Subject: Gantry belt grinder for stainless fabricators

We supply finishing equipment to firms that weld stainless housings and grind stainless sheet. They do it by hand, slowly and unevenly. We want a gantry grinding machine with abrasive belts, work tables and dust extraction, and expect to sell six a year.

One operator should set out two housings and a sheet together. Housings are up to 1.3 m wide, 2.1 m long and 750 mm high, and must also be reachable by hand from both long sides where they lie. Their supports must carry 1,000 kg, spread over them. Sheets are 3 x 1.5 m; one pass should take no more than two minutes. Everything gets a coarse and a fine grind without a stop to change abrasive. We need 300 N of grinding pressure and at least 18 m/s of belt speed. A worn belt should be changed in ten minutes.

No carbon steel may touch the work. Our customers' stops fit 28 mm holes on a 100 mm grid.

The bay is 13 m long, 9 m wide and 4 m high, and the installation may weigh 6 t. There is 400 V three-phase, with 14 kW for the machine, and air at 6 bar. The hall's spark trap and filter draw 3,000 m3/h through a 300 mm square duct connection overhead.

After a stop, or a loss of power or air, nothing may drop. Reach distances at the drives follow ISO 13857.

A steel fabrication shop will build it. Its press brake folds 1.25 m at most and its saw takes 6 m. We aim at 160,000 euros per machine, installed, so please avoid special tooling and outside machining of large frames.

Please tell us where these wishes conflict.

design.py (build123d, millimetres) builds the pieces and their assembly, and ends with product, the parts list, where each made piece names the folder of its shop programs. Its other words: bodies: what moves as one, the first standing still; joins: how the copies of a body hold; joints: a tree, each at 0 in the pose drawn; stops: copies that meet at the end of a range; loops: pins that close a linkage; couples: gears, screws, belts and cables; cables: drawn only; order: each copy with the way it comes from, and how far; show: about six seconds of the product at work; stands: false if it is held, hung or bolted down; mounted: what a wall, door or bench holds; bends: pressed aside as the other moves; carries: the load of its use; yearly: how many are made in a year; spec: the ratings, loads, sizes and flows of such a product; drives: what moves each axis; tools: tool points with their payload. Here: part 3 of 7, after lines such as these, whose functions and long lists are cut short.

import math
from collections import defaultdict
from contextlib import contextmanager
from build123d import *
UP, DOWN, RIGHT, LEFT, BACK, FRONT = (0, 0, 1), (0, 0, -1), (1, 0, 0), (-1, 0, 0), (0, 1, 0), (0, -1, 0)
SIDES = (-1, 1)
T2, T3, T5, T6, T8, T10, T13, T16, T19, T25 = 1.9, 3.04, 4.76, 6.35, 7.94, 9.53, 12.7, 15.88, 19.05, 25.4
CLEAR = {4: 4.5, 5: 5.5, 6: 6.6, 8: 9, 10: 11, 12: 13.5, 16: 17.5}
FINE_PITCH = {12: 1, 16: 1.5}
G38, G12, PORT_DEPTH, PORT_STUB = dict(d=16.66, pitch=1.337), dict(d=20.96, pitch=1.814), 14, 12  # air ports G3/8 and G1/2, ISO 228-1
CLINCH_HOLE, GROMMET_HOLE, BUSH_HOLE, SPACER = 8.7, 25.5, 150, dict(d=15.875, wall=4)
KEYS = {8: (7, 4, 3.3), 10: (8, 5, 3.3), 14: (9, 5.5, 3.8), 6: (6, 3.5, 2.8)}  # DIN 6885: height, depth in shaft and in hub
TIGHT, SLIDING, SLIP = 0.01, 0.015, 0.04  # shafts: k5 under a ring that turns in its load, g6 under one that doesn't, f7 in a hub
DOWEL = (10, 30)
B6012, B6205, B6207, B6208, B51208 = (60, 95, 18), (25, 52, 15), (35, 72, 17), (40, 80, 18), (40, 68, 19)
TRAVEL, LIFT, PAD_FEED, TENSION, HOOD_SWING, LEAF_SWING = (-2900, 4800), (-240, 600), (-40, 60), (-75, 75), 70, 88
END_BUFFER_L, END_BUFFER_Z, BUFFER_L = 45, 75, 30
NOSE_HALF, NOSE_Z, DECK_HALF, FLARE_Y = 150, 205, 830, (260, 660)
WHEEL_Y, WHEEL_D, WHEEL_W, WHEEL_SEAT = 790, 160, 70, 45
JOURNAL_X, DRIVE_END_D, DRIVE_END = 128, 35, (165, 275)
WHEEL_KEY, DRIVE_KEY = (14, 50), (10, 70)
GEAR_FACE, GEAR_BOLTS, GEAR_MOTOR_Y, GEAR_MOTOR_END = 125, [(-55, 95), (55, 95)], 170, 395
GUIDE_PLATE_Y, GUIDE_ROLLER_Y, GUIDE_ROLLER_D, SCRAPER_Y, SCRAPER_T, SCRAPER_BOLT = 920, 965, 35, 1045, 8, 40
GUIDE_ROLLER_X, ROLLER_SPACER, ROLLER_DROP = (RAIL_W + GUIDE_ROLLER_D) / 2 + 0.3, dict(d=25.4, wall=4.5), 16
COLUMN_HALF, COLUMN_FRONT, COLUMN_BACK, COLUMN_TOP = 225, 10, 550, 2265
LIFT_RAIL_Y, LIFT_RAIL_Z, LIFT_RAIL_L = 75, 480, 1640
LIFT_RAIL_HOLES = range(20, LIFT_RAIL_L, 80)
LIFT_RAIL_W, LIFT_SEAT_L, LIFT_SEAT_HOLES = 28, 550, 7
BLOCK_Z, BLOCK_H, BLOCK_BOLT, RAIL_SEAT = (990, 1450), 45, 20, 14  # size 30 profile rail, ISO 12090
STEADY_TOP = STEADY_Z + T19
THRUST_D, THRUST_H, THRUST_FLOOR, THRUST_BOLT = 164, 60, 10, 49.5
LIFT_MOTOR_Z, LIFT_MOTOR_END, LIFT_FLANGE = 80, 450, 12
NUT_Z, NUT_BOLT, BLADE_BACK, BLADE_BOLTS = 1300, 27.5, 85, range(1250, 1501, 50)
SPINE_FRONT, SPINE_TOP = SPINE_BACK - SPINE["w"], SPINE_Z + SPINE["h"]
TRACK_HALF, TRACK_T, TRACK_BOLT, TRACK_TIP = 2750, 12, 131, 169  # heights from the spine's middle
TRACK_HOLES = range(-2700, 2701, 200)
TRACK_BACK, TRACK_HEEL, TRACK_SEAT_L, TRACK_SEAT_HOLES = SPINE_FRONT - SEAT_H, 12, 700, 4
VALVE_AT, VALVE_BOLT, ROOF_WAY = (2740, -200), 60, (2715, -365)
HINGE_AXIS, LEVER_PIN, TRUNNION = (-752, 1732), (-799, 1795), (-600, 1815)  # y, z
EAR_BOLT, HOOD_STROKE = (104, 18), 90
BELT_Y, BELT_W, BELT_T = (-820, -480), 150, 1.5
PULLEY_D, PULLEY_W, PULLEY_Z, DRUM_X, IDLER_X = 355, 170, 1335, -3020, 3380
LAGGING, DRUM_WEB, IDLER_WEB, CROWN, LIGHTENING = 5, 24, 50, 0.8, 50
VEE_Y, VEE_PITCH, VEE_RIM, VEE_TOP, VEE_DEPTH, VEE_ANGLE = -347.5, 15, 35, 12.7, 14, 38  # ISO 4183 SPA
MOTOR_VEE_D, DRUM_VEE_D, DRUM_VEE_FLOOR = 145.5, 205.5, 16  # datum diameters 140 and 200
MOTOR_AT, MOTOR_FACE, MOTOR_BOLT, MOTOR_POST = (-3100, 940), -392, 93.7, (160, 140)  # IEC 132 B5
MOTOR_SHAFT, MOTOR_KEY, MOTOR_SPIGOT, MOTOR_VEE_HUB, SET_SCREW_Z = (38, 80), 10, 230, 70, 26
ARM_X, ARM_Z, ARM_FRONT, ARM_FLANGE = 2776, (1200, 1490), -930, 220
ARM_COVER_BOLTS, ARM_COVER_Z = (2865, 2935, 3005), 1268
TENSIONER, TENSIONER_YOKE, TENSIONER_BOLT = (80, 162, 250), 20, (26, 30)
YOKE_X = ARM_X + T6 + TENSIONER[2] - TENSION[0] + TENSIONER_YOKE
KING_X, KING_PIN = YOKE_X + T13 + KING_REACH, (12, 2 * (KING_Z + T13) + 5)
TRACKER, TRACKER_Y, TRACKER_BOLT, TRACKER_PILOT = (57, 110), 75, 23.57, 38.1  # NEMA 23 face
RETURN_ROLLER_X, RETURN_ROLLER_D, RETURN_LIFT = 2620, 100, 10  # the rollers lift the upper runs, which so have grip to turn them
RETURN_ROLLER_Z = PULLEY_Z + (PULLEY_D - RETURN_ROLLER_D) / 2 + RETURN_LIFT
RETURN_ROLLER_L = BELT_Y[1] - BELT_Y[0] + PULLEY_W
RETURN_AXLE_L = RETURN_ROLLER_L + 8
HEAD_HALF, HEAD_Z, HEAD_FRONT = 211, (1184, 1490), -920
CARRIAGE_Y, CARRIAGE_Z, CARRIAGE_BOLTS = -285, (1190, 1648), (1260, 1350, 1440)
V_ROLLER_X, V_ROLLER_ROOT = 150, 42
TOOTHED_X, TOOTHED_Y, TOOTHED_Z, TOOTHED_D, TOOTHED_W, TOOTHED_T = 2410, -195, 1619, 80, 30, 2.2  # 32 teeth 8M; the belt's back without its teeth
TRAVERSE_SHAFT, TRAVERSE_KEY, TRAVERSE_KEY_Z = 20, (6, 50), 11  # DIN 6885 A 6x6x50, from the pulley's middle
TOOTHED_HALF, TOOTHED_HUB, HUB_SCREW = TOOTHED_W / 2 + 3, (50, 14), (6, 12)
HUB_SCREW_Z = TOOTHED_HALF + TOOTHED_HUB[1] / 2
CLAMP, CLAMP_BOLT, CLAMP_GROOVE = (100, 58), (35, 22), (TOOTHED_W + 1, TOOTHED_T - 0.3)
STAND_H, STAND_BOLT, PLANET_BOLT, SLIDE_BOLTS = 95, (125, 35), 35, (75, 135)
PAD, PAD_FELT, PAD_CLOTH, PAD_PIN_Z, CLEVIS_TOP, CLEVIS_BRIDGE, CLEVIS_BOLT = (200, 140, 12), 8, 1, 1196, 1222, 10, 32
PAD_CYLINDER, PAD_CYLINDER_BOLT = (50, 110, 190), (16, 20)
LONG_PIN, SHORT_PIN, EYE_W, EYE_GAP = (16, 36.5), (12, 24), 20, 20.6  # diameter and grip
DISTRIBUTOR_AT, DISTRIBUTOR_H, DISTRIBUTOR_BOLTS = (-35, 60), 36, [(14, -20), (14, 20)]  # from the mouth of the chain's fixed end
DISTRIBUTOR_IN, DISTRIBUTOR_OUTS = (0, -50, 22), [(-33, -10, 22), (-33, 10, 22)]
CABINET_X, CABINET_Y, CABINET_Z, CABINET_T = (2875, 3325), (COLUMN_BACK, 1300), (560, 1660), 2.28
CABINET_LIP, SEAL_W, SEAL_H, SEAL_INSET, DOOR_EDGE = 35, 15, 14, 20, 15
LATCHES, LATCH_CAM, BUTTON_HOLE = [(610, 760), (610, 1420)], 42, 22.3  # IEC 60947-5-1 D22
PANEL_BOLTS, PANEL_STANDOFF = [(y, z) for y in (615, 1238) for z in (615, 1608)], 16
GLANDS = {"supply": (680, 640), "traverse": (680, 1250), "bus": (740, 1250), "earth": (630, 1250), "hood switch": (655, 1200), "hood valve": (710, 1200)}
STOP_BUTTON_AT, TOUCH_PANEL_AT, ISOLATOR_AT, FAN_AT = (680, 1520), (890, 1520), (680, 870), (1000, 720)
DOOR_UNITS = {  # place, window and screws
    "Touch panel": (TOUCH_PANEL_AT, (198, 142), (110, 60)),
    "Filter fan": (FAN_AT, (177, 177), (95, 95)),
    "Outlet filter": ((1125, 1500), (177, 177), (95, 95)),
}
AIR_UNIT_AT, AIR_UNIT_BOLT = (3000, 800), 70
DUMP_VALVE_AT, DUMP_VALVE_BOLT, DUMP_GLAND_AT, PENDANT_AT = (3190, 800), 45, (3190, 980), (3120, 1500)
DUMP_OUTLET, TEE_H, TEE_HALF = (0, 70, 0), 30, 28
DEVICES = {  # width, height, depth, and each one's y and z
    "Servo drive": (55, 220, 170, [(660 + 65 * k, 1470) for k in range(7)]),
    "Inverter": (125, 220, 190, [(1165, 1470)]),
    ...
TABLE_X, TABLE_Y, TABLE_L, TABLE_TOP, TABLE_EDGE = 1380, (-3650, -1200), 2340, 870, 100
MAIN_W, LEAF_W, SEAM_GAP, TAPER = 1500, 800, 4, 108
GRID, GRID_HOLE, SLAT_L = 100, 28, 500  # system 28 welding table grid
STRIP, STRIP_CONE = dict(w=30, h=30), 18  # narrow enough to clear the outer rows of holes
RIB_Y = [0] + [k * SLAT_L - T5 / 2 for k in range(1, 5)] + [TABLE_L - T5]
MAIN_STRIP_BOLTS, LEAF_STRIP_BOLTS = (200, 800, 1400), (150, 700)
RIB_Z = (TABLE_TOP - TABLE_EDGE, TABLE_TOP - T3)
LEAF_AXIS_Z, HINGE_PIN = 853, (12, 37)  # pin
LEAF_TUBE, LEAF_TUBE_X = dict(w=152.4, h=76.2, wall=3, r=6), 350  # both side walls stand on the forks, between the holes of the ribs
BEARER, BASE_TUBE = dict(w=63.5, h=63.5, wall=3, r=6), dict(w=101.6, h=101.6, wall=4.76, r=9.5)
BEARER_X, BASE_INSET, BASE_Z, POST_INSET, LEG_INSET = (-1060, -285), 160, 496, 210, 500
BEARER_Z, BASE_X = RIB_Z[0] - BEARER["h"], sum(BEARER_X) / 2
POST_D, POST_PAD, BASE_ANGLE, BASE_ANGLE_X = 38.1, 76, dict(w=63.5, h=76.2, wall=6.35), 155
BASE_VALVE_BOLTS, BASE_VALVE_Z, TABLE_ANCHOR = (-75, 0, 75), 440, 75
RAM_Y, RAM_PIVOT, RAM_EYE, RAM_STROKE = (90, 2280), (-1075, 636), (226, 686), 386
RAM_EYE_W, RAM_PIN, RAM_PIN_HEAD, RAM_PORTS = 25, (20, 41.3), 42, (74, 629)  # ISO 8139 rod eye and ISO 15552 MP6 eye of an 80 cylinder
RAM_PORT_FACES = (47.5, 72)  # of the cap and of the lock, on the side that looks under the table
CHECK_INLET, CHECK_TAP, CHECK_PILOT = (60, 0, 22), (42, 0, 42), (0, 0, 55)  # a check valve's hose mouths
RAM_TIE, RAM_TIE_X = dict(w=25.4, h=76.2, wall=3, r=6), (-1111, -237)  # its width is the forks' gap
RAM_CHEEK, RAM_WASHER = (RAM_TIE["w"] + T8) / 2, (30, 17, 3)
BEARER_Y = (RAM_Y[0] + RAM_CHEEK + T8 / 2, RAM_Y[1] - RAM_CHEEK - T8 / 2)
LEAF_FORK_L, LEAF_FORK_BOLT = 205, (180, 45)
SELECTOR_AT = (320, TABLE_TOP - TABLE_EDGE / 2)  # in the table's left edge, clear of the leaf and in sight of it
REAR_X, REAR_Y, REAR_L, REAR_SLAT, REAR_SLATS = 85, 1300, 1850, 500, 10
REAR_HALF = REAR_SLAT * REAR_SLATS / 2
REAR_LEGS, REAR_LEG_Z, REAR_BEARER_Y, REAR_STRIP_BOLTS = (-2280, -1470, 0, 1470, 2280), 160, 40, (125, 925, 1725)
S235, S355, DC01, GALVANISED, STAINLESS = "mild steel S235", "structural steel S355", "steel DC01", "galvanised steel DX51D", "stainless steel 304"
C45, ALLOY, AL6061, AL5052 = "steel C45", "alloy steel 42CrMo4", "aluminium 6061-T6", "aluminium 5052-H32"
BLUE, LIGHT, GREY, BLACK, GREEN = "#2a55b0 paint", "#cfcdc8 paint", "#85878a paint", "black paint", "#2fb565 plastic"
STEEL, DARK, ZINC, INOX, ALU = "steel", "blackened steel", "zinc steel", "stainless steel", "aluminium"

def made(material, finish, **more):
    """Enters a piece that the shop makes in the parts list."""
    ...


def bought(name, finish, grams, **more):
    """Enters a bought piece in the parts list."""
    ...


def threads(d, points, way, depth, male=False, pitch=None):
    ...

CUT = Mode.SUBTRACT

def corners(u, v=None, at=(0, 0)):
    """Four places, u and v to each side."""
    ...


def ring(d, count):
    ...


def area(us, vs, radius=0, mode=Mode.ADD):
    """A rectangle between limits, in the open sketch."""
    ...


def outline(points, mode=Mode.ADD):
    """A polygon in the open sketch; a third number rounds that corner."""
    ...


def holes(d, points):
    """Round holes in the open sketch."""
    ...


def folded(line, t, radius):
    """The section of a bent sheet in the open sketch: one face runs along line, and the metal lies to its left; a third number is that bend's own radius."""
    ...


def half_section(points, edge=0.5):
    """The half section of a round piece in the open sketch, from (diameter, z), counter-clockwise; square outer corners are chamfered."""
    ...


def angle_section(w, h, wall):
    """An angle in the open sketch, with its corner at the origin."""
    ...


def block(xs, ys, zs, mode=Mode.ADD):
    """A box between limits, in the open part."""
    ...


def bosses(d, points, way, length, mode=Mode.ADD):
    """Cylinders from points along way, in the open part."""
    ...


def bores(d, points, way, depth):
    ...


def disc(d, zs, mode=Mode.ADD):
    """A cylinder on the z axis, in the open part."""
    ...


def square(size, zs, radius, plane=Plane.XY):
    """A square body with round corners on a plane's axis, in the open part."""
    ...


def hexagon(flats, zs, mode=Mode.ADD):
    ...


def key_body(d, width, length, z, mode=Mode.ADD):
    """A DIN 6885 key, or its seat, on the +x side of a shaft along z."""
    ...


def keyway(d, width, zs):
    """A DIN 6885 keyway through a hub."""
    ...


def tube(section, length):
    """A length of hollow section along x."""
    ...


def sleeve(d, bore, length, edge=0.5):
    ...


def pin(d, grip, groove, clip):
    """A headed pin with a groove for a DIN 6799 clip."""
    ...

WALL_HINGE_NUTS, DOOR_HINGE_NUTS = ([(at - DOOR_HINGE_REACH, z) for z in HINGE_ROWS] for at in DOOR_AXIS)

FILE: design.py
@made(DC01, "#b9c8e4 paint")
def make_cabinet_door():  # a pan with four folded edges
    (y0, y1), (z0, z1), edge, bend = CABINET_Y, CABINET_Z, CABINET_T - DOOR_EDGE, 2.5
    relief = bend + CABINET_T + 1
    with BuildPart() as part:
        with BuildSketch(Plane.XY.offset(z0 + relief)):
            folded([(edge, y0), (CABINET_T, y0), (CABINET_T, y1), (edge, y1)], CABINET_T, bend)
        extrude(amount=z1 - z0 - 2 * relief)
        with BuildSketch(Plane.XZ.offset(relief - y1)):
            folded([(edge, z0), (CABINET_T, z0), (CABINET_T, z1), (edge, z1)], CABINET_T, bend)
        extrude(amount=y1 - y0 - 2 * relief)
        bores(CLINCH_HOLE, [(0, *p) for p in DOOR_HINGE_NUTS], RIGHT, CABINET_T)
        bores(BUTTON_HOLE, [(0, *p) for p in (STOP_BUTTON_AT, ISOLATOR_AT, *LATCHES)], RIGHT, CABINET_T)
        for at, window, bolts in DOOR_UNITS.values():
            with Locations((CABINET_T / 2, *at)):
                Box(CABINET_T, *window, mode=CUT)
            bores(CLEAR[4], [(0, *p) for p in corners(*bolts, at=at)], RIGHT, CABINET_T)
    return part.part


def device_screws(name):
    _, high, _, spots = DEVICES[name]
    return [(y, z + s * (high / 2 + 9)) for y, z in spots for s in SIDES]


@made(S235, ZINC)
def make_mounting_panel():
    with BuildPart() as part:
        with BuildSketch(Plane.YZ):
            area((CABINET_Y[0] + 45, CABINET_Y[1] - 45), (CABINET_Z[0] + 40, CABINET_Z[1] - 40), 5)
            holes(5, PANEL_BOLTS)
            holes(GROMMET_HOLE, list(GLANDS.values()))
            holes(5, [p for name in DEVICES for p in device_screws(name)])
        extrude(amount=T5)
    return part.part


@made(AL6061, ALU)
def make_panel_spacer():
    return sleeve(SPACER["d"], SPACER["d"] - 2 * SPACER["wall"], PANEL_STANDOFF, 0)


# ---------------------------------------------------------------- tables

def table_rib(width):
    """An edge member or inner rib, tapered where the leaf folds; x runs away from the hinge line."""
    with BuildPart() as part:
        with BuildSketch(Plane.XZ):
            outline([(13, RIB_Z[1]), (13, LEAF_AXIS_Z - 5), (TAPER, RIB_Z[0]), (width - T5, RIB_Z[0]), (width - T5, RIB_Z[1])])
            holes(GRID_HOLE, [(x + GRID / 2, TABLE_TOP - TABLE_EDGE / 2) for x in range(GRID, width, GRID)])
        extrude(amount=T5 / 2, both=True)
    return part.part


def slat(width, length, bolts, strips):
    with BuildPart() as part:
        with BuildSketch():
            area((SEAM_GAP, width), (0, length))
            holes(GRID_HOLE, [(x + GRID / 2, y + GRID / 2) for x in range(0, width, GRID) for y in range(0, length - GRID + 1, GRID)])
            holes(CLEAR[6], [(x, y + STRIP["w"] / 2) for x in bolts for y in strips])
        extrude(amount=T3 / 2, both=True)
    return part.part


def edge_member(length, first):
    """A straight perforated member along x, with its first hole at first."""
    with BuildPart() as part:
        with BuildSketch(Plane.XZ):
            area((0, length), RIB_Z)
            holes(GRID_HOLE, [(x, TABLE_TOP - TABLE_EDGE / 2) for x in range(first, int(length) - 30, GRID)])
        extrude(amount=T5 / 2, both=True)
    return part.part


def strip(start, end, bolts):
    with BuildPart() as part:
        block((start, end), (-STRIP["w"] / 2, STRIP["w"] / 2), (0, STRIP["h"]))
        with Locations(*[(x, 0, STRIP["h"]) for x in bolts]):
            CounterSinkHole(CLEAR[6] / 2, STRIP_CONE / 2, counter_sink_angle=90)
    return part.part


def leaf_tube(bay):
    """A length of the torsion tube that leads the whole leaf's load to the cylinders, between two ribs."""
    return tube(LEAF_TUBE, RIB_Y[bay + 1] - RIB_Y[bay] - T5)


END_SLAT_L = TABLE_L - 4 * SLAT_L


@made(STAINLESS, INOX)
def make_main_rib():
    return table_rib(MAIN_W)


@made(STAINLESS, INOX)
def make_leaf_rib():
    return table_rib(LEAF_W)


@made(STAINLESS, INOX)
def make_main_slat():
    return slat(MAIN_W, SLAT_L, MAIN_STRIP_BOLTS, [0])


@made(STAINLESS, INOX)
def make_main_end_slat():
    return slat(MAIN_W, END_SLAT_L, MAIN_STRIP_BOLTS, [0, END_SLAT_L - STRIP["w"]])


@made(STAINLESS, INOX)
def make_leaf_slat():
    return slat(LEAF_W, SLAT_L, LEAF_STRIP_BOLTS, [0])


@made(STAINLESS, INOX)
def make_leaf_end_slat():
    return slat(LEAF_W, END_SLAT_L, LEAF_STRIP_BOLTS, [0, END_SLAT_L - STRIP["w"]])


@made(STAINLESS, INOX)
def make_table_side():
    with BuildPart() as part:
        add(edge_member(TABLE_L, 70))
        bores(BUTTON_HOLE, [(SELECTOR_AT[0], -T5 / 2, SELECTOR_AT[1])], BACK, T5)
    return part.part


@made("HDPE", GREEN)
def make_main_strip():
    return strip(SEAM_GAP, MAIN_W, MAIN_STRIP_BOLTS)


@made("HDPE", GREEN)
def make_leaf_strip():
    return strip(SEAM_GAP, LEAF_W, LEAF_STRIP_BOLTS)

@made(STAINLESS, INOX)
def make_hinge_lug():
    with BuildPart() as part:
        with BuildSketch(Plane.XZ):
            outline([(-12, -12, 11.5), (22, -12), (75, -55), (120, -55), (120, 6), (30, 12), (-12, 12, 11.5)])
            holes(SHORT_PIN[0], [(0, 0)])
        extrude(amount=T10 / 2, both=True)
    return part.part


@made(STAINLESS, INOX)
def make_hinge_packer():  # carries the third lug, which puts the pin in double shear
    with BuildPart() as part:
        with BuildSketch(Plane.XZ):
            area((70, 126), (-60, 10), 3)
        extrude(amount=T13 / 2, both=True)
    return part.part


@made(ALLOY, ZINC)
def make_hinge_pin():
    return pin(*HINGE_PIN, 9, 1.1)


@made("phosphor bronze", "bronze")
def make_hinge_washer():
    return sleeve(22, SHORT_PIN[0] + 0.3, 4.5, 0.3)


@made(STAINLESS, INOX)
def make_table_bearer():
    return tube(BEARER, BEARER_Y[1] - BEARER_Y[0])


@made(STAINLESS, INOX)
def make_front_leaf_tube():
    return leaf_tube(0)


@made(STAINLESS, INOX)
def make_middle_leaf_tube():
    return leaf_tube(1)


@made(STAINLESS, INOX)
def make_rear_leaf_tube():
    return leaf_tube(4)


@made(STAINLESS, INOX)
def make_ram_tie():  # leads a cylinder's thrust into the table's top, and its moment into both bearers
    return tube(RAM_TIE, RAM_TIE_X[1] - RAM_TIE_X[0])


@made(STAINLESS, INOX)
def make_bearer_cap():
    with BuildPart() as part:
        with BuildSketch(Plane.XZ):
            area((-38, 38), (BEARER_Z - 6, RIB_Z[1] - 12), 4)
        extrude(amount=T8 / 2, both=True)
    return part.part


@made(STAINLESS, INOX)
def make_pivot_plate():  # one on each face of the ram tie; the inner one caps the bearer
    knee, top = BEARER_Z - 6 - RAM_PIVOT[1], RIB_Z[1] - 12 - RAM_PIVOT[1]
    with BuildPart() as part:
        with BuildSketch(Plane.XZ):
            outline([(-26, -50, 6), (26, -50, 6), (26, 30, 10), (54, knee, 4), (54, top, 4), (-26, top, 4)])
            holes(RAM_PIN[0] + 0.2, [(0, 0)])
        extrude(amount=T8 / 2, both=True)
    return part.part


@made(STAINLESS, INOX)
def make_leaf_fork():
    top = RIB_Z[0] - RAM_EYE[1]
    with BuildPart() as part:
        with BuildSketch(Plane.XZ):
            outline([(-28, -30, 15), (LEAF_FORK_L, -30), (LEAF_FORK_L, top + 10), (20, top + 10), (-28, 20, 15)])
            holes(RAM_PIN[0] + 0.2, [(0, 0)])
            holes(CLEAR[12], [LEAF_FORK_BOLT])
        extrude(amount=T8 / 2, both=True)
    return part.part


@made(STAINLESS, INOX)
def make_fork_end():
    with BuildPart() as part:
        with BuildSketch(Plane.YZ):
            area((-35, 35), (-38, RIB_Z[0] - RAM_EYE[1] + 18), 4)
        extrude(amount=T8)
    return part.part


@made(STAINLESS, INOX)
def make_fork_spacer():
    return sleeve(ROLLER_SPACER["d"], ROLLER_SPACER["d"] - 2 * ROLLER_SPACER["wall"], RAM_TIE["w"], 0)


@made(S235, GREY)
def make_base_rail():
    return tube(BASE_TUBE, TABLE_L - 2 * BASE_INSET)


@made(S235, GREY)
def make_base_leg():
    return tube(BEARER, BASE_Z - BASE_TUBE["h"] - T10)


@made(S235, GREY)
def make_base_foot():
    with BuildPart() as part:
        with BuildSketch():
            area((-50, 50), (-50, TABLE_ANCHOR + 30), 10)
            holes(CLEAR[16], [(0, 0), (0, TABLE_ANCHOR)])
        extrude(amount=T10)
    return part.part


@made(S235, GREY)
def make_base_end():
    half = (BEARER_X[1] - BEARER_X[0] + BASE_TUBE["w"]) / 2
    with BuildPart() as part:
        with BuildSketch(Plane.XZ):
            outline([(-half, 0), (-half, -45, 20), (130 - half, -190, 20), (half - 130, -190, 20), (half, -45, 20), (half, 0)])
            holes(CLEAR[8], [(x, BASE_VALVE_Z - BASE_Z) for x in BASE_VALVE_BOLTS])
        extrude(amount=T10 / 2, both=True)
    return part.part


@made(S235, GREY)
def make_base_angle():
    with BuildPart() as part:
        with BuildSketch(Plane.YZ):
            angle_section(**BASE_ANGLE)
        extrude(amount=TABLE_L / 2 - BASE_INSET + T10, both=True)
    return part.part


@made(S235, GREY)
def make_post_pad():
    with BuildPart() as part:
        with BuildSketch():
            RectangleRounded(POST_PAD, POST_PAD, 4)
        extrude(amount=T13)
    return part.part


@made(STAINLESS, INOX)
def make_table_post():
    return sleeve(POST_D, POST_D - 2 * T6, BEARER_Z - BASE_Z - T13, 0)


@made(STAINLESS, INOX)
def make_fixed_slat():
    with BuildPart() as part:
        with BuildSketch():
            area((-REAR_SLAT / 2, REAR_SLAT / 2), (0, REAR_L))
            with Locations((0, REAR_L / 2)):
                with GridLocations(GRID, GRID, 5, 18):
                    Circle(GRID_HOLE / 2, mode=CUT)
            holes(CLEAR[6], [(s * (REAR_SLAT - STRIP["w"]) / 2, y) for s in SIDES for y in REAR_STRIP_BOLTS])
        extrude(amount=T3)
    return part.part


@made(STAINLESS, INOX)
def make_fixed_edge():
    return edge_member(REAR_HALF, GRID // 2)


@made(STAINLESS, INOX)
def make_fixed_rib():
    return edge_member(REAR_L - 2 * T5, 70)


@made("HDPE", GREEN)
def make_fixed_strip():
    return strip(0, REAR_L, REAR_STRIP_BOLTS)


@made(STAINLESS, INOX)
def make_fixed_bearer():
    return tube(BEARER, 2 * REAR_HALF)


@made(STAINLESS, INOX)
def make_fixed_leg():
    return tube(BEARER, BEARER_Z - REAR_LEG_Z)


@made(STAINLESS, INOX)
def make_leg_plate():
    with BuildPart() as part:
        with BuildSketch():
            RectangleRounded(BEARER["w"], BEARER["h"], BEARER["r"])
            holes(16, [(0, 0)])
        extrude(amount=T16)
    return part.part


# ---------------------------------------------------------------- standard parts

SCREW_STANDARDS = {"Cap screw": "ISO4762", "Button screw": "ISO7380", "Sunk screw": "ISO10642", "Bolt": "ISO4017", "Set screw": "ISO4026", "Lock nut": "ISO10511"}
CAP_HEADS = {4: (7, 3), 5: (8.5, 4), 6: (10, 5), 8: (13, 6), 10: (16, 8), 12: (18, 10), 16: (24, 14)}  # across, key
BUTTON_HEADS = {5: (9.5, 2.75, 3), 6: (10.5, 3.3, 4), 8: (14, 4.4, 5), 10: (17.5, 5.5, 6)}  # across, high, key
BOLT_HEADS = {6: (10, 4), 10: (16, 6.4), 12: (18, 7.5), 16: (24, 10)}  # flats, high
LOCK_NUTS = {4: (7, 5), 6: (10, 7), 12: (18, 14.4), 16: (24, 19.6)}  # flats, high


def make_cap_screw(d, length):
    head, key = CAP_HEADS[d]
    with BuildPart() as part:
        with BuildSketch(Plane.XZ):
            half_section([(0, -length), (d - 1.2, -length), (d, 0.6 - length), (d, 0), (head, 0), (head, 0.9 * d), (head - 0.18 * d, d), (0, d)], 0)
        revolve(axis=Axis.Z)
        hexagon(key, (0.45 * d, d), CUT)
    return part.part


def make_button_screw(d, length):
    head, high, key = BUTTON_HEADS[d]
    with BuildPart() as part:
        with BuildSketch(Plane.XZ):
            with BuildLine():
                Polyline((0.21 * head, high), (0, high), (0, -length), (d / 2 - 0.6, -length), (d / 2, 0.6 - length), (d / 2, 0), (head / 2, 0), (head / 2, 0.15 * high))
                RadiusArc((head / 2, 0.15 * high), (0.21 * head, high), -0.6 * head)
            make_face()
        revolve(axis=Axis.Z)
        hexagon(key * 0.9, (0.4 * high, high), CUT)
    return part.part


def make_sunk_screw(d, length):
    with BuildPart() as part:
        with BuildSketch(Plane.XZ):
            half_section([(0, -length), (d - 1.2, -length), (d, 0.6 - length), (d, -0.62 * d), (2.24 * d, 0), (0, 0)], 0)
        revolve(axis=Axis.Z)
        hexagon(BUTTON_HEADS[d][2], (-0.44 * d, 0), CUT)
    return part.part


def make_bolt(d, length):
    flats, high = BOLT_HEADS[d]
    with BuildPart() as part:
        disc(d, (-length, 0))
        chamfer(part.edges().sort_by(Axis.Z)[0], 0.6)
        hexagon(flats, (0, high))
    return part.part


def make_set_screw(d, length):
    with BuildPart() as part:
        disc(d, (-length, 0))
        chamfer(part.edges().sort_by(Axis.Z)[0], 0.6)
        hexagon(d / 2, (-3.9, 0), CUT)
    return part.part


def nut(d, flats, high):
    with BuildPart() as part:
        hexagon(flats, (0, high))
        disc(d, (0, high), CUT)
    return part.part


def make_lock_nut(d):
    flats, high = LOCK_NUTS[d]
    with BuildPart() as part:
        add(nut(d, flats, 0.73 * high))
        add(sleeve(0.9 * flats, d, high, 0))
    return part.part


WASHER, WIDE_WASHER = (20, 10.5, 2), (18, 6.4, 1.6)


@bought("ISO7089 M10", ZINC, 3.6)
def make_washer():
    return sleeve(*WASHER, 0)


@bought("wide washer 6.4 x 18, ISO 7093", ZINC, 2.8)
def make_wide_washer():
    return sleeve(*WIDE_WASHER, 0)


@bought("concrete screw anchor, size 16", ZINC, 55)
def make_floor_anchor():  # drawn down to the floor only
    return make_bolt(16, T10)


@bought("concrete screw anchor, size 12", ZINC, 18)
def make_trough_anchor():  # drawn down to the floor only
    return make_bolt(12, T2)


def e_clip(groove, outside, t):
    with BuildPart() as part:
        with BuildSketch():
            Circle(outside / 2)
            holes(groove, [(0, 0)])
            area((0, outside), (-0.31 * groove, 0.31 * groove), mode=CUT)
        extrude(amount=t)
    return part.part


@bought("DIN6799 9", DARK, 1.4)
def make_small_clip():
    return e_clip(9, 18.5, 1.1)


@bought("DIN6799 12", DARK, 2.5)
def make_large_clip():
    return e_clip(12, 23, 1.3)


@bought("ISO7089 M16", ZINC, 11)
def make_ram_washer():
    return sleeve(*RAM_WASHER, 0)


@bought("ISO2338 10x30", STEEL, 18)
def make_dowel():
    with BuildPart() as part:
        disc(DOWEL[0], (0, DOWEL[1]))
        chamfer(part.edges().filter_by(GeomType.CIRCLE), 1)
    return part.part


@bought("CLINCH M6", ZINC, 2.3)
def make_clinch_nut():
    with BuildPart() as part:
        disc(CLINCH_HOLE, (-0.9, 0))
        disc(11, (0, 4))
        disc(6, (-0.9, 4), CUT)
    return part.part


@bought("parallel key DIN 6885 A 14x9x50", STEEL, 46)
def make_wheel_key():
    with BuildPart() as part:
        key_body(WHEEL_SEAT, *WHEEL_KEY, 0)
    return part.part


@bought("parallel key DIN 6885 A 10x8x70", STEEL, 42)
def make_drive_key():
    with BuildPart() as part:
        key_body(DRIVE_END_D, *DRIVE_KEY, 0)
    return part.part


def bearing_ring(size, outer):
    bore, d, width = size
    split = bore + (d - bore) / 3
    with BuildPart() as part:
        add(sleeve(d, split + 0.1, width) if outer else sleeve(split, bore, width))
        with Locations((0, 0, width / 2)):  # the row of balls is one ring in its track
            Torus(split / 2 + 2, 0.28 * width + 0.03 * outer, mode=CUT if outer else Mode.ADD)
    return part.part


@bought("ball bearing 6208-2RS C4", STEEL, 260)
def make_outer_ring_6208():
    return bearing_ring(B6208, True)


@bought("ball bearing 6208-2RS C4", STEEL, 110)
def make_inner_ring_6208():
    return bearing_ring(B6208, False)


@bought("ball bearing 6207-2RS C4", STEEL, 200)
def make_outer_ring_6207():
    return bearing_ring(B6207, True)


@bought("ball bearing 6207-2RS C4", STEEL, 90)
def make_inner_ring_6207():
    return bearing_ring(B6207, False)


@bought("ball bearing 6205-2RS C3", STEEL, 90)
def make_outer_ring_6205():
    return bearing_ring(B6205, True)


@bought("ball bearing 6205-2RS C3", STEEL, 40)
def make_inner_ring_6205():
    return bearing_ring(B6205, False)


@bought("ball bearing 6012-2RS C4", STEEL, 280)
def make_outer_ring_6012():
    return bearing_ring(B6012, True)


@bought("ball bearing 6012-2RS C4", STEEL, 140)
def make_inner_ring_6012():
    return bearing_ring(B6012, False)


@bought("thrust ball bearing 51208", STEEL, 170)
def make_thrust_seat_ring():
    return sleeve(B51208[1], B51208[0] + 2, 13, 0)


@bought("thrust ball bearing 51208", STEEL, 100)
def make_thrust_shaft_ring():
    return sleeve(B51208[1] - 0.5, B51208[0], B51208[2] - 13, 0)


@bought("self-locking shaft nut GUK M40x1.5", ZINC, 120, threads=threads(40, [(0, 0, 0)], UP, 16, pitch=1.5))
def make_shaft_nut():
    with BuildPart() as part:
        with BuildSketch():
            Circle(29)
            holes(40, [(0, 0)])
            with PolarLocations(29, 4):
                Rectangle(5, 6, mode=CUT)
        extrude(amount=16)
    return part.part


def buffer(d, length, stud):
    with BuildPart() as part:
        disc(d, (0, length))
        fillet(part.edges().sort_by(Axis.Z)[-1], 3)
        disc(stud, (-15, 0))
    return part.part


@bought("rubber buffer 50 x 45 with M10 stud", "black rubber", 140, threads=threads(10, [(0, 0, 0)], DOWN, 15, True))
def make_end_buffer():
    return buffer(50, END_BUFFER_L, 10)


@bought("rubber buffer 30 x 30 with M8 stud", "black rubber", 40, threads=threads(8, [(0, 0, 0)], DOWN, 15, True))
def make_buffer():
    return buffer(30, BUFFER_L, 8)


@bought("levelling foot 80 with M16 stem", INOX, 520, threads=threads(16, [(0, 0, 30)], UP, 160, True))
def make_levelling_foot():
    with BuildPart() as part:
        with BuildSketch(Plane.XZ):
            half_section([(0, 0), (80, 0), (80, 6), (30, 18), (16, 18), (16, 190), (0, 190)])
        revolve(axis=Axis.Z)
        hexagon(19, (18, 30))
    return part.part


# ---------------------------------------------------------------- bought drives and guides

TRAVEL_GEAR = "shaft-mounted gearbox 40:1 with servomotor 400 V 750 W, brake and absolute encoder"
LIFT_GEAR = "angle gearbox 14:1 with servomotor 400 V 1100 W, brake and absolute encoder"
TRAVERSE_GEAR = "planetary gearbox 10:1 with fan-cooled servomotor 400 V 750 W and encoder"
BELT_MOTOR = "four-pole motor IEC 132M B5 400 V 7500 W IP55 with thermistor"
LEAD_SCREW = "lead screw Tr40x7 with machined ends, bronze nut and safety nut"
PROFILE_RAIL = "linear guide size 30, rail 1640 with two sealed blocks"


@bought(TRAVEL_GEAR, BLACK, 16000)
def make_travel_gearmotor():
    motor = Plane((0, GEAR_MOTOR_Y, 0))
    with BuildPart() as part:
        with BuildSketch(Plane.XY.offset(25)):
            outline([(-75, -72, 55), (75, -72, 55), (75, 228, 25), (-75, 228, 25)])
        extrude(amount=GEAR_FACE - 25)
        for z in (45, 75, 105):
            block((-80, 80), (0, 195), (z - 3, z + 3))
        bosses(28, GEAR_BOLTS, UP, 25)
        disc(95, (GEAR_FACE, GEAR_FACE + 14))
        bosses(110, [(0, GEAR_MOTOR_Y, GEAR_FACE)], UP, 45)
        square(96, (GEAR_FACE + 45, GEAR_FACE + 65), 8, motor)
        square(84, (GEAR_FACE + 65, GEAR_MOTOR_END - 65), 16, motor)
        square(90, (GEAR_MOTOR_END - 65, GEAR_MOTOR_END), 12, motor)
        bosses(26, [(x, GEAR_MOTOR_Y + 45, GEAR_MOTOR_END - 32) for x in (-20, 20)], BACK, 22)
        bores(CLEAR[10], GEAR_BOLTS, UP, GEAR_FACE)
        disc(50.1, (0, GEAR_FACE + 2), CUT)
        disc(110, (60, 90), CUT)
    return part.part


@bought(TRAVEL_GEAR, STEEL, 2000)
def make_travel_output():
    with BuildPart() as part:
        disc(50, (DRIVE_END[0] - NOSE_HALF, GEAR_FACE))
        disc(108, (60.05, 89.95))
        disc(DRIVE_END_D, (0, GEAR_FACE), CUT)
        keyway(DRIVE_END_D, DRIVE_KEY[0], (0, GEAR_FACE))
    return part.part


@bought("cam follower KR35", STEEL, 170, threads=threads(16, [(0, 0, 15.5)], UP, 17, True, FINE_PITCH[16]))
def make_guide_roller():  # its ring turns on its stud; one piece
    with BuildPart() as part:
        disc(GUIDE_ROLLER_D, (-19.5, -1.5))
        disc(27.5, (-1.5, 0))
        disc(16, (0, 32.5))
        hexagon(8, (-19.5, -12.5), CUT)
    return part.part


@bought(LIFT_GEAR, "#3a3a3c paint", 19000)
def make_lift_gearmotor():
    with BuildPart() as part:
        disc(THRUST_D, (0, LIFT_FLANGE))
        disc(80 - SLIP, (-4, 0))
        disc(112, (LIFT_FLANGE, 140))
        with BuildSketch(Plane((0, 0, LIFT_MOTOR_Z), x_dir=FRONT, z_dir=UP)):
            half_section([(0, 0), (76, 0), (76, 110), (140, 110), (140, 135), (124, 135), (124, 250), (140, 250), (140, LIFT_MOTOR_END - 40),
                          (116, LIFT_MOTOR_END - 22), (70, LIFT_MOTOR_END - 22), (70, LIFT_MOTOR_END), (0, LIFT_MOTOR_END)], 3)
        revolve(axis=Axis((0, 0, LIFT_MOTOR_Z), RIGHT))
        block((165, 235), (-30, 30), (LIFT_MOTOR_Z + 50, LIFT_MOTOR_Z + 90))
        bores(CLEAR[10], corners(THRUST_BOLT), UP, LIFT_FLANGE)
        disc(40.1, (-4, 130), CUT)
        disc(92, (30, 55), CUT)
    return part.part


@bought(LIFT_GEAR, STEEL, 1500)
def make_lift_output():
    with BuildPart() as part:
        disc(40, (0, 125))
        disc(90, (30.05, 54.95))
        disc(25, (0, 125), CUT)
        keyway(25, 8, (0, 125))
    return part.part


SHAFT_NUT_Z = COLUMN_TOP + THRUST_FLOOR + B51208[2]


@bought(LEAD_SCREW, STEEL, 12800, threads=threads(40, [(0, 0, SHAFT_NUT_Z - 3)], UP, 22, True, 1.5))
def make_lift_screw():  # thread plain and key in one with it
    drive, journal, shoulder = COLUMN_TOP + THRUST_H, B6205[0] - SLIDING, STEADY_TOP + 3  # its lower end slides in the steady bearing as it warms
    with BuildPart() as part:
        with BuildSketch(Plane.XZ):
            half_section([(0, STEADY_TOP - 18), (journal, STEADY_TOP - 18), (journal, shoulder), (31, shoulder), (31, STEADY_TOP + 8), (40, STEADY_TOP + 8),
                          (40, SHAFT_NUT_Z + 19), (25 - SLIP, SHAFT_NUT_Z + 19), (25 - SLIP, drive + 100), (0, drive + 100)])
        revolve(axis=Axis.Z)
        key_body(25, 8, 70, drive + 55)
    return part.part


@bought(LEAD_SCREW, "bronze", 2300)
def make_lift_nut():
    with BuildPart() as part:
        with BuildSketch(Plane.XZ):
            half_section([(40.1, -54), (60, -54), (60, -20), (50, -20), (50, -16), (95, -16), (95, 0), (63, 0), (63, 57), (40.1, 57)])
        revolve(axis=Axis.Z)
        bores(CLEAR[8], corners(NUT_BOLT), DOWN, 16)
    return part.part


def rail_profile(play, mode=Mode.ADD):
    """A size 30 rail's section, standing on x = 0."""
    half = LIFT_RAIL_W / 2
    side = [(0, half), (9, half), (12, half - 3), (17, half - 3), (20, half), (26 + play, half)]
    outline([(x, y + play) for x, y in side] + [(x, -y - play) for x, y in side[::-1]], mode)


@bought(PROFILE_RAIL, "#45423f paint", 7300)
def make_lift_rail():
    with BuildPart() as part:
        with BuildSketch():
            rail_profile(0)
        extrude(amount=LIFT_RAIL_L)
        bores(CLEAR[8], [(0, 0, z) for z in LIFT_RAIL_HOLES], RIGHT, RAIL_SEAT)
        bores(14, [(RAIL_SEAT, 0, z) for z in LIFT_RAIL_HOLES], RIGHT, 12)
    return part.part


BLOCK_HOLES = [(BLOCK_H, *p) for p in corners(BLOCK_BOLT)]


@bought(PROFILE_RAIL, STEEL, 880, threads=threads(8, BLOCK_HOLES, LEFT, 13))
def make_lift_block():
    with BuildPart() as part:
        with BuildSketch():
            area((6, BLOCK_H), (-30, 30))
            rail_profile(0.05, CUT)
        extrude(amount=48.7, both=True)
        bores(8, BLOCK_HOLES, LEFT, 13)
    return part.part


@bought("hardened single-edge V track 50 x 12, 5500 long", DARK, 24000)
def make_head_track():
    tip, half = TRACK_TIP - TRACK_BOLT, TRACK_T / 2
    with BuildPart() as part:
        with BuildSketch(Plane.YZ):
            outline([(-half, -TRACK_HEEL), (half, -TRACK_HEEL), (half, tip - half), (0, tip), (-half, tip - half)])
        extrude(amount=TRACK_HALF, both=True)
        bores(CLEAR[8], [(x, -half, 0) for x in TRACK_HOLES], BACK, TRACK_T)
    return part.part


@bought("sealed V guide roller 54 with eccentric bush, on an M12 stud", STEEL, 260, threads=threads(12, [(0, 0, 0)], DOWN, 15, True))
def make_head_roller():  # its wheel turns, and its bush sets the play; one piece
    mid, root = TRACK_BACK - TRACK_T / 2 - CARRIAGE_Y, V_ROLLER_ROOT
    with BuildPart() as part:
        with BuildSketch(Plane.XZ):
            half_section([(0, -15), (12, -15), (12, 0), (26, 0), (26, mid - 9), (54, mid - 9), (54, mid - 6), (root, mid), (54, mid + 6), (54, mid + 9), (0, mid + 9)])
        revolve(axis=Axis.Z)
        hexagon(8, (mid + 2, mid + 9), CUT)
    return part.part


@bought(TRAVERSE_GEAR, "#a8a9ad paint", 7200, threads=threads(8, [(*p, 0) for p in corners(PLANET_BOLT)], UP, 16))
def make_traverse_gearmotor():
    with BuildPart() as part:
        disc(60, (-4, 0))
        square(92, (0, 70), 8)
        square(125, (70, 165), 30)
        disc(170, (165, 250))
        fillet(part.edges().sort_by(Axis.Z)[-1], 12)
        bores(8, corners(PLANET_BOLT), UP, 16)
        disc(25.1, (-4, 30), CUT)
        disc(62, (30, 45), CUT)
    return part.part


TOOTHED_DROP = SPINE_TOP + STAND_H - TOOTHED_Z


@bought(TRAVERSE_GEAR, STEEL, 500)
def make_traverse_output():
    with BuildPart() as part:
        disc(TRAVERSE_SHAFT - SLIDING, (-TOOTHED_DROP - TOOTHED_HALF, -6))
        disc(25, (-6, 30.05))
        disc(60, (30.05, 44.95))
        key_body(TRAVERSE_SHAFT, *TRAVERSE_KEY, TRAVERSE_KEY_Z - TOOTHED_DROP)
    return part.part


def toothed_pulley(bore):
    half = TOOTHED_W / 2 + 1
    with BuildPart() as part:
        disc(TOOTHED_D, (-half, half))
        bores(5.2, [(*p, -half) for p in ring(TOOTHED_D - 1.5, 64)[1::2]], UP, 2 * half)
        for z in (-half - 2, half):
            disc(TOOTHED_D + 8, (z, z + 2))
        disc(bore, (-half - 2, half + 2), CUT)
    return part.part


KEY_CREST = TRAVERSE_SHAFT / 2 + KEYS[TRAVERSE_KEY[0]][0] - KEYS[TRAVERSE_KEY[0]][1]
HUB_SCREWS = {RIGHT: KEY_CREST, BACK: (TRAVERSE_SHAFT - SLIDING) / 2}  # each set screw's side, and the radius at which it bears
HUB_THREADS = [thread for way in HUB_SCREWS
               for thread in threads(HUB_SCREW[0], [Vector(way) * TOOTHED_HUB[0] / 2 + Vector(0, 0, HUB_SCREW_Z)], -Vector(way), HUB_SCREW[1])]


@bought("timing pulley 32-8M-30, bored 20 H7, with keyway and two M6 holes in its hub", STEEL, 1400, threads=HUB_THREADS)
def make_traverse_pulley():  # slides on by hand; the key drives it, and set screws on key and shaft lock it
    top = TOOTHED_HALF + TOOTHED_HUB[1]
    with BuildPart() as part:
        add(toothed_pulley(TRAVERSE_SHAFT))
        with Locations((0, 0, TOOTHED_HALF - 1)):
            add(sleeve(TOOTHED_HUB[0], TRAVERSE_SHAFT, TOOTHED_HUB[1] + 1))
        keyway(TRAVERSE_SHAFT, TRAVERSE_KEY[0], (-TOOTHED_HALF, top))
        for way in HUB_SCREWS:
            bores(HUB_SCREW[0], [(0, 0, HUB_SCREW_Z)], way, TOOTHED_HUB[0])
    return part.part


@bought("timing belt idler 32-8M-30 with bearings on an M12 stud", STEEL, 900)
def make_traverse_idler():
    return toothed_pulley(25.1)


IDLER_RISE = TOOTHED_Z - SPINE_TOP - T13


@bought("timing belt idler 32-8M-30 with bearings on an M12 stud", STEEL, 300, threads=threads(12, [(0, 0, -IDLER_RISE)], DOWN, 12, True))
def make_traverse_idler_stud():
    with BuildPart() as part:
        disc(12, (-IDLER_RISE - 12, -IDLER_RISE))
        disc(34, (-IDLER_RISE, -18.05))
        disc(25, (-18.05, 18.05))
        disc(34, (18.05, 22))
        hexagon(10, (14, 22), CUT)
    return part.part


@bought("toothed clamp plate for 8M-30 belt", ALU, 135, threads=threads(6, [(*p, 0) for p in corners(*CLAMP_BOLT)], UP, T10))
def make_clamp_plate():
    with BuildPart() as part:
        with BuildSketch():
            RectangleRounded(*CLAMP, 4)
            holes(6, corners(*CLAMP_BOLT))
        extrude(amount=T10)
        bores(5.2, [(x, -CLAMP_GROOVE[0] / 2, 0.8) for x in range(-44, 45, 8)], BACK, CLAMP_GROOVE[0])
    return part.part


@bought("steel-cord timing belt 8M-30", "black rubber", 1900, material="rubber")
def make_traverse_belt():  # a toothed length with both ends in the clamp; drawn endless and without its teeth
    with BuildPart() as part:
        with BuildSketch():
            SlotCenterToCenter(2 * TOOTHED_X, TOOTHED_D + 2 * TOOTHED_T)
            SlotCenterToCenter(2 * TOOTHED_X, TOOTHED_D, mode=CUT)
        extrude(amount=TOOTHED_W / 2, both=True)
    return part.part


@bought(BELT_MOTOR, "#4a5560 paint", 42000)
def make_belt_motor():
    with BuildPart() as part:
        with BuildSketch(Plane.XZ):
            half_section([(0, -440), (220, -440), (260, -415), (260, -320), (220, -320), (220, -14), (300, -14), (300, 0), (MOTOR_SPIGOT, 0), (MOTOR_SPIGOT, 4),
                          (40.1, 4), (40.1, -80), (131, -80), (131, -270), (40.1, -270), (40.1, -340), (0, -340)], 0)
        revolve(axis=Axis.Z)
        with BuildSketch(Plane.XY.offset(-320)):
            with PolarLocations(117, 24):
                Rectangle(20, 5)
        extrude(amount=270)
        block((-190, -100), (-62, 62), (-215, -85))
        bores(14.5, corners(MOTOR_BOLT), DOWN, 14)
    return part.part


@bought(BELT_MOTOR, STEEL, 17000)
def make_belt_motor_rotor():
    with BuildPart() as part:
        disc(40, (-335, 0))
        disc(130, (-269.9, -80.1))
        disc(MOTOR_SHAFT[0], (0, MOTOR_SHAFT[1]))
        key_body(MOTOR_SHAFT[0], MOTOR_KEY, 70, 43)
    return part.part


DRUM_SPAN = math.dist(MOTOR_AT, (DRUM_X, PULLEY_Z))


@bought("cogged V-belt XPA 1332", "black rubber", 160, material="rubber")
def make_vee_belt():
    small, large, high = MOTOR_VEE_D / 2, DRUM_VEE_D / 2, 10
    foot = VEE_TOP / 2 - high * math.tan(math.radians(VEE_ANGLE / 2))
    lean = (large - small) / DRUM_SPAN
    upper, lower = (Vector(-lean, s * math.sqrt(1 - lean ** 2)) for s in (1, -1))
    drum = Vector(DRUM_SPAN, 0)
    with BuildPart() as part:
        with BuildLine() as path:
            Line(upper * small, drum + upper * large)
            ThreePointArc(drum + upper * large, (DRUM_SPAN + large, 0), drum + lower * large)
            Line(drum + lower * large, lower * small)
            ThreePointArc(lower * small, (-small, 0), upper * small)
        with BuildSketch(Plane(upper * small, x_dir=upper, z_dir=upper.cross(Vector(UP)))):
            outline([(0, -VEE_TOP / 2), (0, VEE_TOP / 2), (-high, foot), (-high, -foot)])
        sweep(path=path.wire())
    return part.part


def belt_face(grow, mode=Mode.ADD):
    """What an abrasive belt encloses, in the open sketch: round drum, idler and both return rollers."""
    wheels = [(Vector(x, PULLEY_Z), PULLEY_D / 2 + grow) for x in (DRUM_X, IDLER_X)]
    wheels += [(Vector(-s * RETURN_ROLLER_X, RETURN_ROLLER_Z), RETURN_ROLLER_D / 2 + grow) for s in SIDES]
    spans = list(zip(wheels, wheels[1:] + wheels[:1]))
    normals = [(b - a).normalized().rotate(Axis.Z, -math.degrees(math.acos((ra - rb) / (b - a).length))) for (a, ra), (b, rb) in spans]
    edges = []
    for ((a, ra), (b, rb)), on, off in zip(spans, normals[-1:] + normals, normals):
        edges += [Edge.make_tangent_arc(a + on * ra, Vector(UP).cross(on), a + off * ra), Edge.make_line(a + off * ra, b + off * rb)]
    add(Face(Wire(edges)), mode=mode)


@bought("abrasive cloth belt 150 x 13900", "#3a2622 fabric", 2400, material="fabric", flexible=True)
def make_abrasive_belt():
    with BuildPart() as part:
        with BuildSketch(Plane.XZ):
            belt_face(BELT_T)
            belt_face(0, CUT)
        extrude(amount=BELT_W / 2, both=True)
    return part.part


@bought("rubber pulley lagging 5 x 170", "black rubber", 1100, material="rubber NR")
def make_pulley_lagging():
    return sleeve(PULLEY_D, PULLEY_D - 2 * LAGGING, PULLEY_W, 0)


WEB_ROLLER = "aluminium web guide roller 100 x 510 on a dead shaft, balanced G2.5 for 1500 m/min"


@bought(WEB_ROLLER, STEEL, 2000, threads=[thread for s in SIDES for thread in threads(10, [(0, 0, s * RETURN_AXLE_L / 2)], (0, 0, -s), 26)])
def make_return_axle():
    with BuildPart() as part:
        disc(25, (-RETURN_AXLE_L / 2, RETURN_AXLE_L / 2))
        for s in SIDES:
            bosses(32, [(0, 0, s * RETURN_AXLE_L / 2)], (0, 0, -s), (RETURN_AXLE_L - RETURN_ROLLER_L) / 2 - 0.1)
            bores(10, [(0, 0, s * RETURN_AXLE_L / 2)], (0, 0, -s), 26)
    return part.part


@bought(WEB_ROLLER, ALU, 1900)
def make_return_roller():
    half = RETURN_ROLLER_L / 2
    with BuildPart() as part:
        with BuildSketch(Plane.XZ):
            half_section([(25.1, -half), (RETURN_ROLLER_D, -half), (RETURN_ROLLER_D, half), (25.1, half), (25.1, half - 20), (RETURN_ROLLER_D - 6, half - 20),
                          (RETURN_ROLLER_D - 6, 20 - half), (25.1, 20 - half)])
        revolve(axis=Axis.Z)
    return part.part


TRACKING_ACTUATOR = "self-locking stepper spindle actuator NEMA 23, 24 V 25 W, 900 N, with driver and encoder"


@bought(TRACKING_ACTUATOR, BLACK, 1100, threads=threads(5, [(*p, 0) for p in corners(TRACKER_BOLT)], DOWN, 10))
def make_tracking_actuator():
    with BuildPart() as part:
        square(TRACKER[0], (-TRACKER[1], 0), 3)
        disc(TRACKER_PILOT, (0, 1.6))
        bores(5, corners(TRACKER_BOLT), DOWN, 10)
        disc(12.1, (-70, 1.6), CUT)
        disc(24, (-48, -32), CUT)
    return part.part


@bought(TRACKING_ACTUATOR, STEEL, 180)
def make_tracking_rod():
    half, eye = SHORT_PIN[1] / 2, KING_X - YOKE_X
    with BuildPart() as part:
        disc(23.9, (-46, -34))
        disc(12, (-60, eye - 19))
        block((-half, half), (-half, half), (eye - 19, eye + 13))
        block((-3, 3), (-half, half), (eye - 14, eye + 13), CUT)
        bores(SHORT_PIN[0], [(-half, 0, eye)], RIGHT, 2 * half)
    return part.part


# ---------------------------------------------------------------- bought pneumatics

PISTON = 16  # thickness


def guided_body(size, bore, stroke, rod, bolt):
    """A guided cylinder's body, standing on its rear face."""
    wide, long, high = size
    with BuildPart() as part:
        with BuildSketch():
            RectangleRounded(wide, long, 4)
            holes(rod + 0.1, [(0, s * 0.37 * long) for s in SIDES])
        extrude(amount=high)
        disc(bore, (30, 30 + stroke + PISTON), CUT)
        disc(16.1, (30, high), CUT)
        bores(bolt[0], corners(*bolt[1]), UP, 20)
    return part.part


def guided_yoke(size, bore, rod, thick, d, screws):
    """A guided cylinder's yoke, rods and piston, drawn right in."""
    wide, long, high = size
    with BuildPart() as part:
        with BuildSketch(Plane.XY.offset(high)):
            RectangleRounded(wide - 4, long - 4, 4)
            holes(d, screws)
        extrude(amount=thick)
        bosses(rod, [(0, s * 0.37 * long, high) for s in SIDES], DOWN, high - 5)
        disc(16, (30, high))
        disc(bore - 0.1, (30, 30 + PISTON))
    return part.part


TENSION_RAM, PAD_RAM = "guided air cylinder 63 x 150 with end switch", "guided air cylinder 32 x 100 with return spring"
HOOD_RAM, LEAF_RAM = "air cylinder ISO 15552 40 x 90 with trunnion, clevis and self-releasing end lock 800 N", "air cylinder ISO 15552 80 x 386 with eyes and self-releasing end lock 5 kN"
TENSIONER_SIDE = [(-TENSIONER[0] / 2, ARM_COVER_Z - PULLEY_Z, x - ARM_X - T6) for x in ARM_COVER_BOLTS]
PAD_YOKE = HEAD_Z[1] - T5 - PAD_CYLINDER[2] - PAD_FEED[1] - CLEVIS_TOP

@bought(TENSION_RAM, ALU, 7000, threads=threads(10, [(*p, 0) for p in corners(*TENSIONER_BOLT)], UP, 20) + threads(6, TENSIONER_SIDE, RIGHT, 14))
def make_tension_cylinder():
    with BuildPart() as part:
        add(guided_body(TENSIONER, 63, TENSION[1] - TENSION[0], 25, (10, TENSIONER_BOLT)))
        bores(6, TENSIONER_SIDE, RIGHT, 14)
    return part.part


@bought(TENSION_RAM, STEEL, 4300, threads=threads(10, [(*p, TENSIONER[2]) for p in corners(*TENSIONER_BOLT)], UP, TENSIONER_YOKE))
def make_tension_yoke():
    return guided_yoke(TENSIONER, 63, 25, TENSIONER_YOKE, 10, corners(*TENSIONER_BOLT))


@bought(PAD_RAM, ALU, 1900, threads=threads(6, [(*p, 0) for p in corners(*PAD_CYLINDER_BOLT)], UP, 20))
def make_pad_cylinder():
    return guided_body(PAD_CYLINDER, 32, PAD_FEED[1] - PAD_FEED[0], 16, (6, PAD_CYLINDER_BOLT))


@bought(PAD_RAM, STEEL, 1100, threads=threads(6, [(0, s * CLEVIS_BOLT, PAD_CYLINDER[2]) for s in SIDES], UP, PAD_YOKE))
def make_pad_yoke():
    return guided_yoke(PAD_CYLINDER, 32, 16, PAD_YOKE, 6, [(0, s * CLEVIS_BOLT) for s in SIDES])


def barrel(size, bore, zs, cap, rod):
    """A tie-rod cylinder's barrel along z in the open part, with the rod's nose at its top."""
    disc(bore + 6, zs)
    square(size, (zs[0], zs[0] + cap), 5)
    square(size, (zs[1] - cap, zs[1]), 5)
    bosses(size / 8, [(*p, zs[0]) for p in corners(0.39 * size)], UP, zs[1] - zs[0])
    disc(rod + 18, (zs[1], zs[1] + cap * 0.7))
    disc(rod + 0.1, (zs[0] + cap + 10, zs[1] + cap), CUT)


HOOD_RAM_L, LEAF_RAM_L = math.dist(TRUNNION, LEVER_PIN), math.dist(RAM_PIVOT, RAM_EYE)


@bought(HOOD_RAM, ALU, 1300)
def make_hood_cylinder():  # a sprung bolt locks the piston right in, with the hood open; air at the cap-end port draws it before the piston moves
    with BuildPart() as part:
        barrel(54, 40, (-195, 10), 32, 16)
        bosses(18, [(0, 0, -179)], BACK, 45)  # the lock
        block((-31.8, 31.8), (-30, 30), (-11, 11))
        bosses(16, [(-46, 0, 0)], RIGHT, 92)
        disc(40, (-30 - PISTON - HOOD_STROKE, -30), CUT)
        disc(16.1, (-30, 40), CUT)
    return part.part


@bought(HOOD_RAM, "chrome", 450)
def make_hood_rod():
    half = SHORT_PIN[1] / 2
    with BuildPart() as part:
        disc(39.9, (-30 - PISTON, -30))
        disc(16, (-30, HOOD_RAM_L - 48))
        hexagon(19, (HOOD_RAM_L - 55, HOOD_RAM_L - 48))
        block((-half, half), (-half, half), (HOOD_RAM_L - 48, HOOD_RAM_L + 14))
        block((-3, 3), (-half, half), (HOOD_RAM_L - 36, HOOD_RAM_L + 14), CUT)
        bores(SHORT_PIN[0], [(-half, 0, HOOD_RAM_L)], RIGHT, 2 * half)
    return part.part


def cylinder_eye(z, way):
    with BuildSketch(Plane.YZ) as eye:
        outline([(-16, z + way * 48), (16, z + way * 48), (25, z + way * 10), (25, z - way * 25, 24), (-25, z - way * 25, 24), (-25, z + way * 10)])
        holes(RAM_PIN[0], [(0, z)])
    extrude(eye.sketch, RAM_EYE_W / 2, both=True)


RAM_MOUTHS = [(x, 0, z) for x, z in zip(RAM_PORT_FACES, RAM_PORTS)]


@bought(LEAF_RAM, ALU, 5600, threads=threads(points=RAM_MOUTHS, way=LEFT, depth=PORT_DEPTH, **G38))
def make_leaf_cylinder():  # a sprung bolt locks the piston right out; air at the rod-end port draws it before the piston moves
    with BuildPart() as part:
        square(74, (48, 655), 3)
        bosses(40, [(0, 0, RAM_PORTS[1])], RIGHT, RAM_PORT_FACES[1])  # the lock
        barrel(95, 80, (48, 655), 52, 25)
        cylinder_eye(0, 1)
        disc(80, (603 - PISTON - RAM_STROKE, 603), CUT)
        bores(G38["d"], RAM_MOUTHS, LEFT, PORT_DEPTH)
    return part.part


@bought(LEAF_RAM, "chrome", 3300)
def make_leaf_rod():
    with BuildPart() as part:
        disc(79.9, (603 - PISTON, 603))
        disc(25, (603, LEAF_RAM_L - 140))
        disc(20, (LEAF_RAM_L - 140, LEAF_RAM_L - 100))
        hexagon(30, (LEAF_RAM_L - 112, LEAF_RAM_L - 100))
        disc(28, (LEAF_RAM_L - 100, LEAF_RAM_L - 48))
        cylinder_eye(LEAF_RAM_L, -1)
    return part.part


@bought("pilot check valve G3/8, 10 bar, with exhaust throttle, bleed button and plug-in tee for 8 and 4 mm hose", "black plastic", 130,
        threads=threads(points=[(0, 0, 0)], way=DOWN, depth=PORT_STUB, male=True, **G38))
def make_leaf_check_valve():  # shuts its port unless the cylinder's other line has pressure; the body swivels on its stem
    with BuildPart() as part:
        disc(G38["d"], (-PORT_STUB, 0))
        chamfer(part.edges().sort_by(Axis.Z)[0], 1)
        disc(26, (0, 36))
        hexagon(22, (36, 46))
        bosses(16, [CHECK_INLET], LEFT, CHECK_INLET[0])
        bosses(10, [CHECK_TAP, CHECK_PILOT], DOWN, 20)
        bosses(12, [(0, 0, CHECK_INLET[2])], LEFT, 28)  # the throttle lies between the cylinder and the seat
    return part.part


BASE_VALVE_HOLES = [(x, 0, 0) for x in BASE_VALVE_BOLTS]


@bought("air-piloted 5/3 valve, spring-centred, both outlets vented at centre", "#303234 paint", 1900, threads=threads(8, BASE_VALVE_HOLES, BACK, 14))
def make_leaf_valve():
    with BuildPart() as part:
        block((-90, 90), (0, 50), (-25, 50))
        block((-45, 45), (0, 50), (50, 100))
        bosses(22, [(0, 25, 100)], UP, 45)
        bores(8, BASE_VALVE_HOLES, BACK, 14)
    return part.part


@bought("5/3 hold-to-run selector valve for a 22 mm panel hole, spring-centred, both outlets vented at centre", "black plastic", 120, threads=threads(22, [(0, 0, 0)], DOWN, 45, True, 1.5))
def make_leaf_selector():  # knob and body are one piece
    with BuildPart() as part:
        disc(22, (-45, 0))
        disc(30, (0, 12))
        block((-15, 15), (-4, 4), (12, 26))
    return part.part


@bought("two-channel soft-start and dump valve G1/2, 24 V 4 W", "#c4c2ba plastic", 1500, threads=threads(points=[DUMP_OUTLET], way=FRONT, depth=PORT_DEPTH, **G12))
def make_dump_valve():
    with BuildPart() as part:
        block((-DUMP_VALVE_BOLT - 10, DUMP_VALVE_BOLT + 10), (0, 4), (-30, 30))
        block((-33, 33), (4, DUMP_OUTLET[1]), (-30, 80))
        bosses(36, [(0, 38, -30)], DOWN, 70)
        bores(CLEAR[6], [(s * DUMP_VALVE_BOLT, 0, 0) for s in SIDES], BACK, 4)
        bores(G12["d"], [DUMP_OUTLET], FRONT, PORT_DEPTH)
    return part.part


@bought("swivelling push-in tee G1/2 for two 10 mm hoses", "black plastic", 70, threads=threads(points=[(0, 0, 0)], way=DOWN, depth=PORT_STUB, male=True, **G12))
def make_air_tee():  # parts the dump valve's air between the beam and the tables
    with BuildPart() as part:
        disc(G12["d"], (-PORT_STUB, 0))
        chamfer(part.edges().sort_by(Axis.Z)[0], 1)
        hexagon(24, (0, 8))
        disc(16, (8, TEE_H))
        bosses(19, [(-TEE_HALF, 0, TEE_H)], RIGHT, 2 * TEE_HALF)
    return part.part


@bought("air distributor block with push-in fittings, one for 10 mm and two for 8 mm hose", ALU, 220)
def make_air_distributor():
    with BuildPart() as part:
        block((-15, 24), (-30, 30), (0, DISTRIBUTOR_H))
        bosses(17, [DISTRIBUTOR_IN], BACK, 20)
        bosses(14, DISTRIBUTOR_OUTS, RIGHT, 18)
        bores(CLEAR[6], DISTRIBUTOR_BOLTS, UP, DISTRIBUTOR_H)
    return part.part


@bought("valve terminal 24 V 12 W with four pressure regulators, pilot check valves, bus module and a separately fed hood valve", "#c4c2ba plastic", 2600)
def make_valve_terminal():
    with BuildPart() as part:
        block((-65, 65), (-VALVE_BOLT - 12, VALVE_BOLT + 12), (0, 6))
        block((-65, 65), (-45, 45), (6, 60))
        for x in range(-52, 53, 26):
            block((x - 11, x + 11), (-42, 42), (60, 135))
        bores(CLEAR[6], [(0, s * VALVE_BOLT) for s in SIDES], UP, 6)
    return part.part


@bought("air service unit G1/2 with shut-off valve, filter and regulator", "#c4c2ba plastic", 1800)
def make_air_unit():
    with BuildPart() as part:
        block((-AIR_UNIT_BOLT - 10, AIR_UNIT_BOLT + 10), (0, 4), (-30, 30))
        block((-58, 58), (4, 70), (-30, 30))
        bosses(48, [(-29, 38, -30)], DOWN, 110)
        bosses(42, [(29, 38, 30)], UP, 65)
        bores(CLEAR[6], [(s * AIR_UNIT_BOLT, 0, 0) for s in SIDES], BACK, 4)
    return part.part


# ---------------------------------------------------------------- hinges, extraction and chain

HINGE_W, HINGE_T = 58, 5
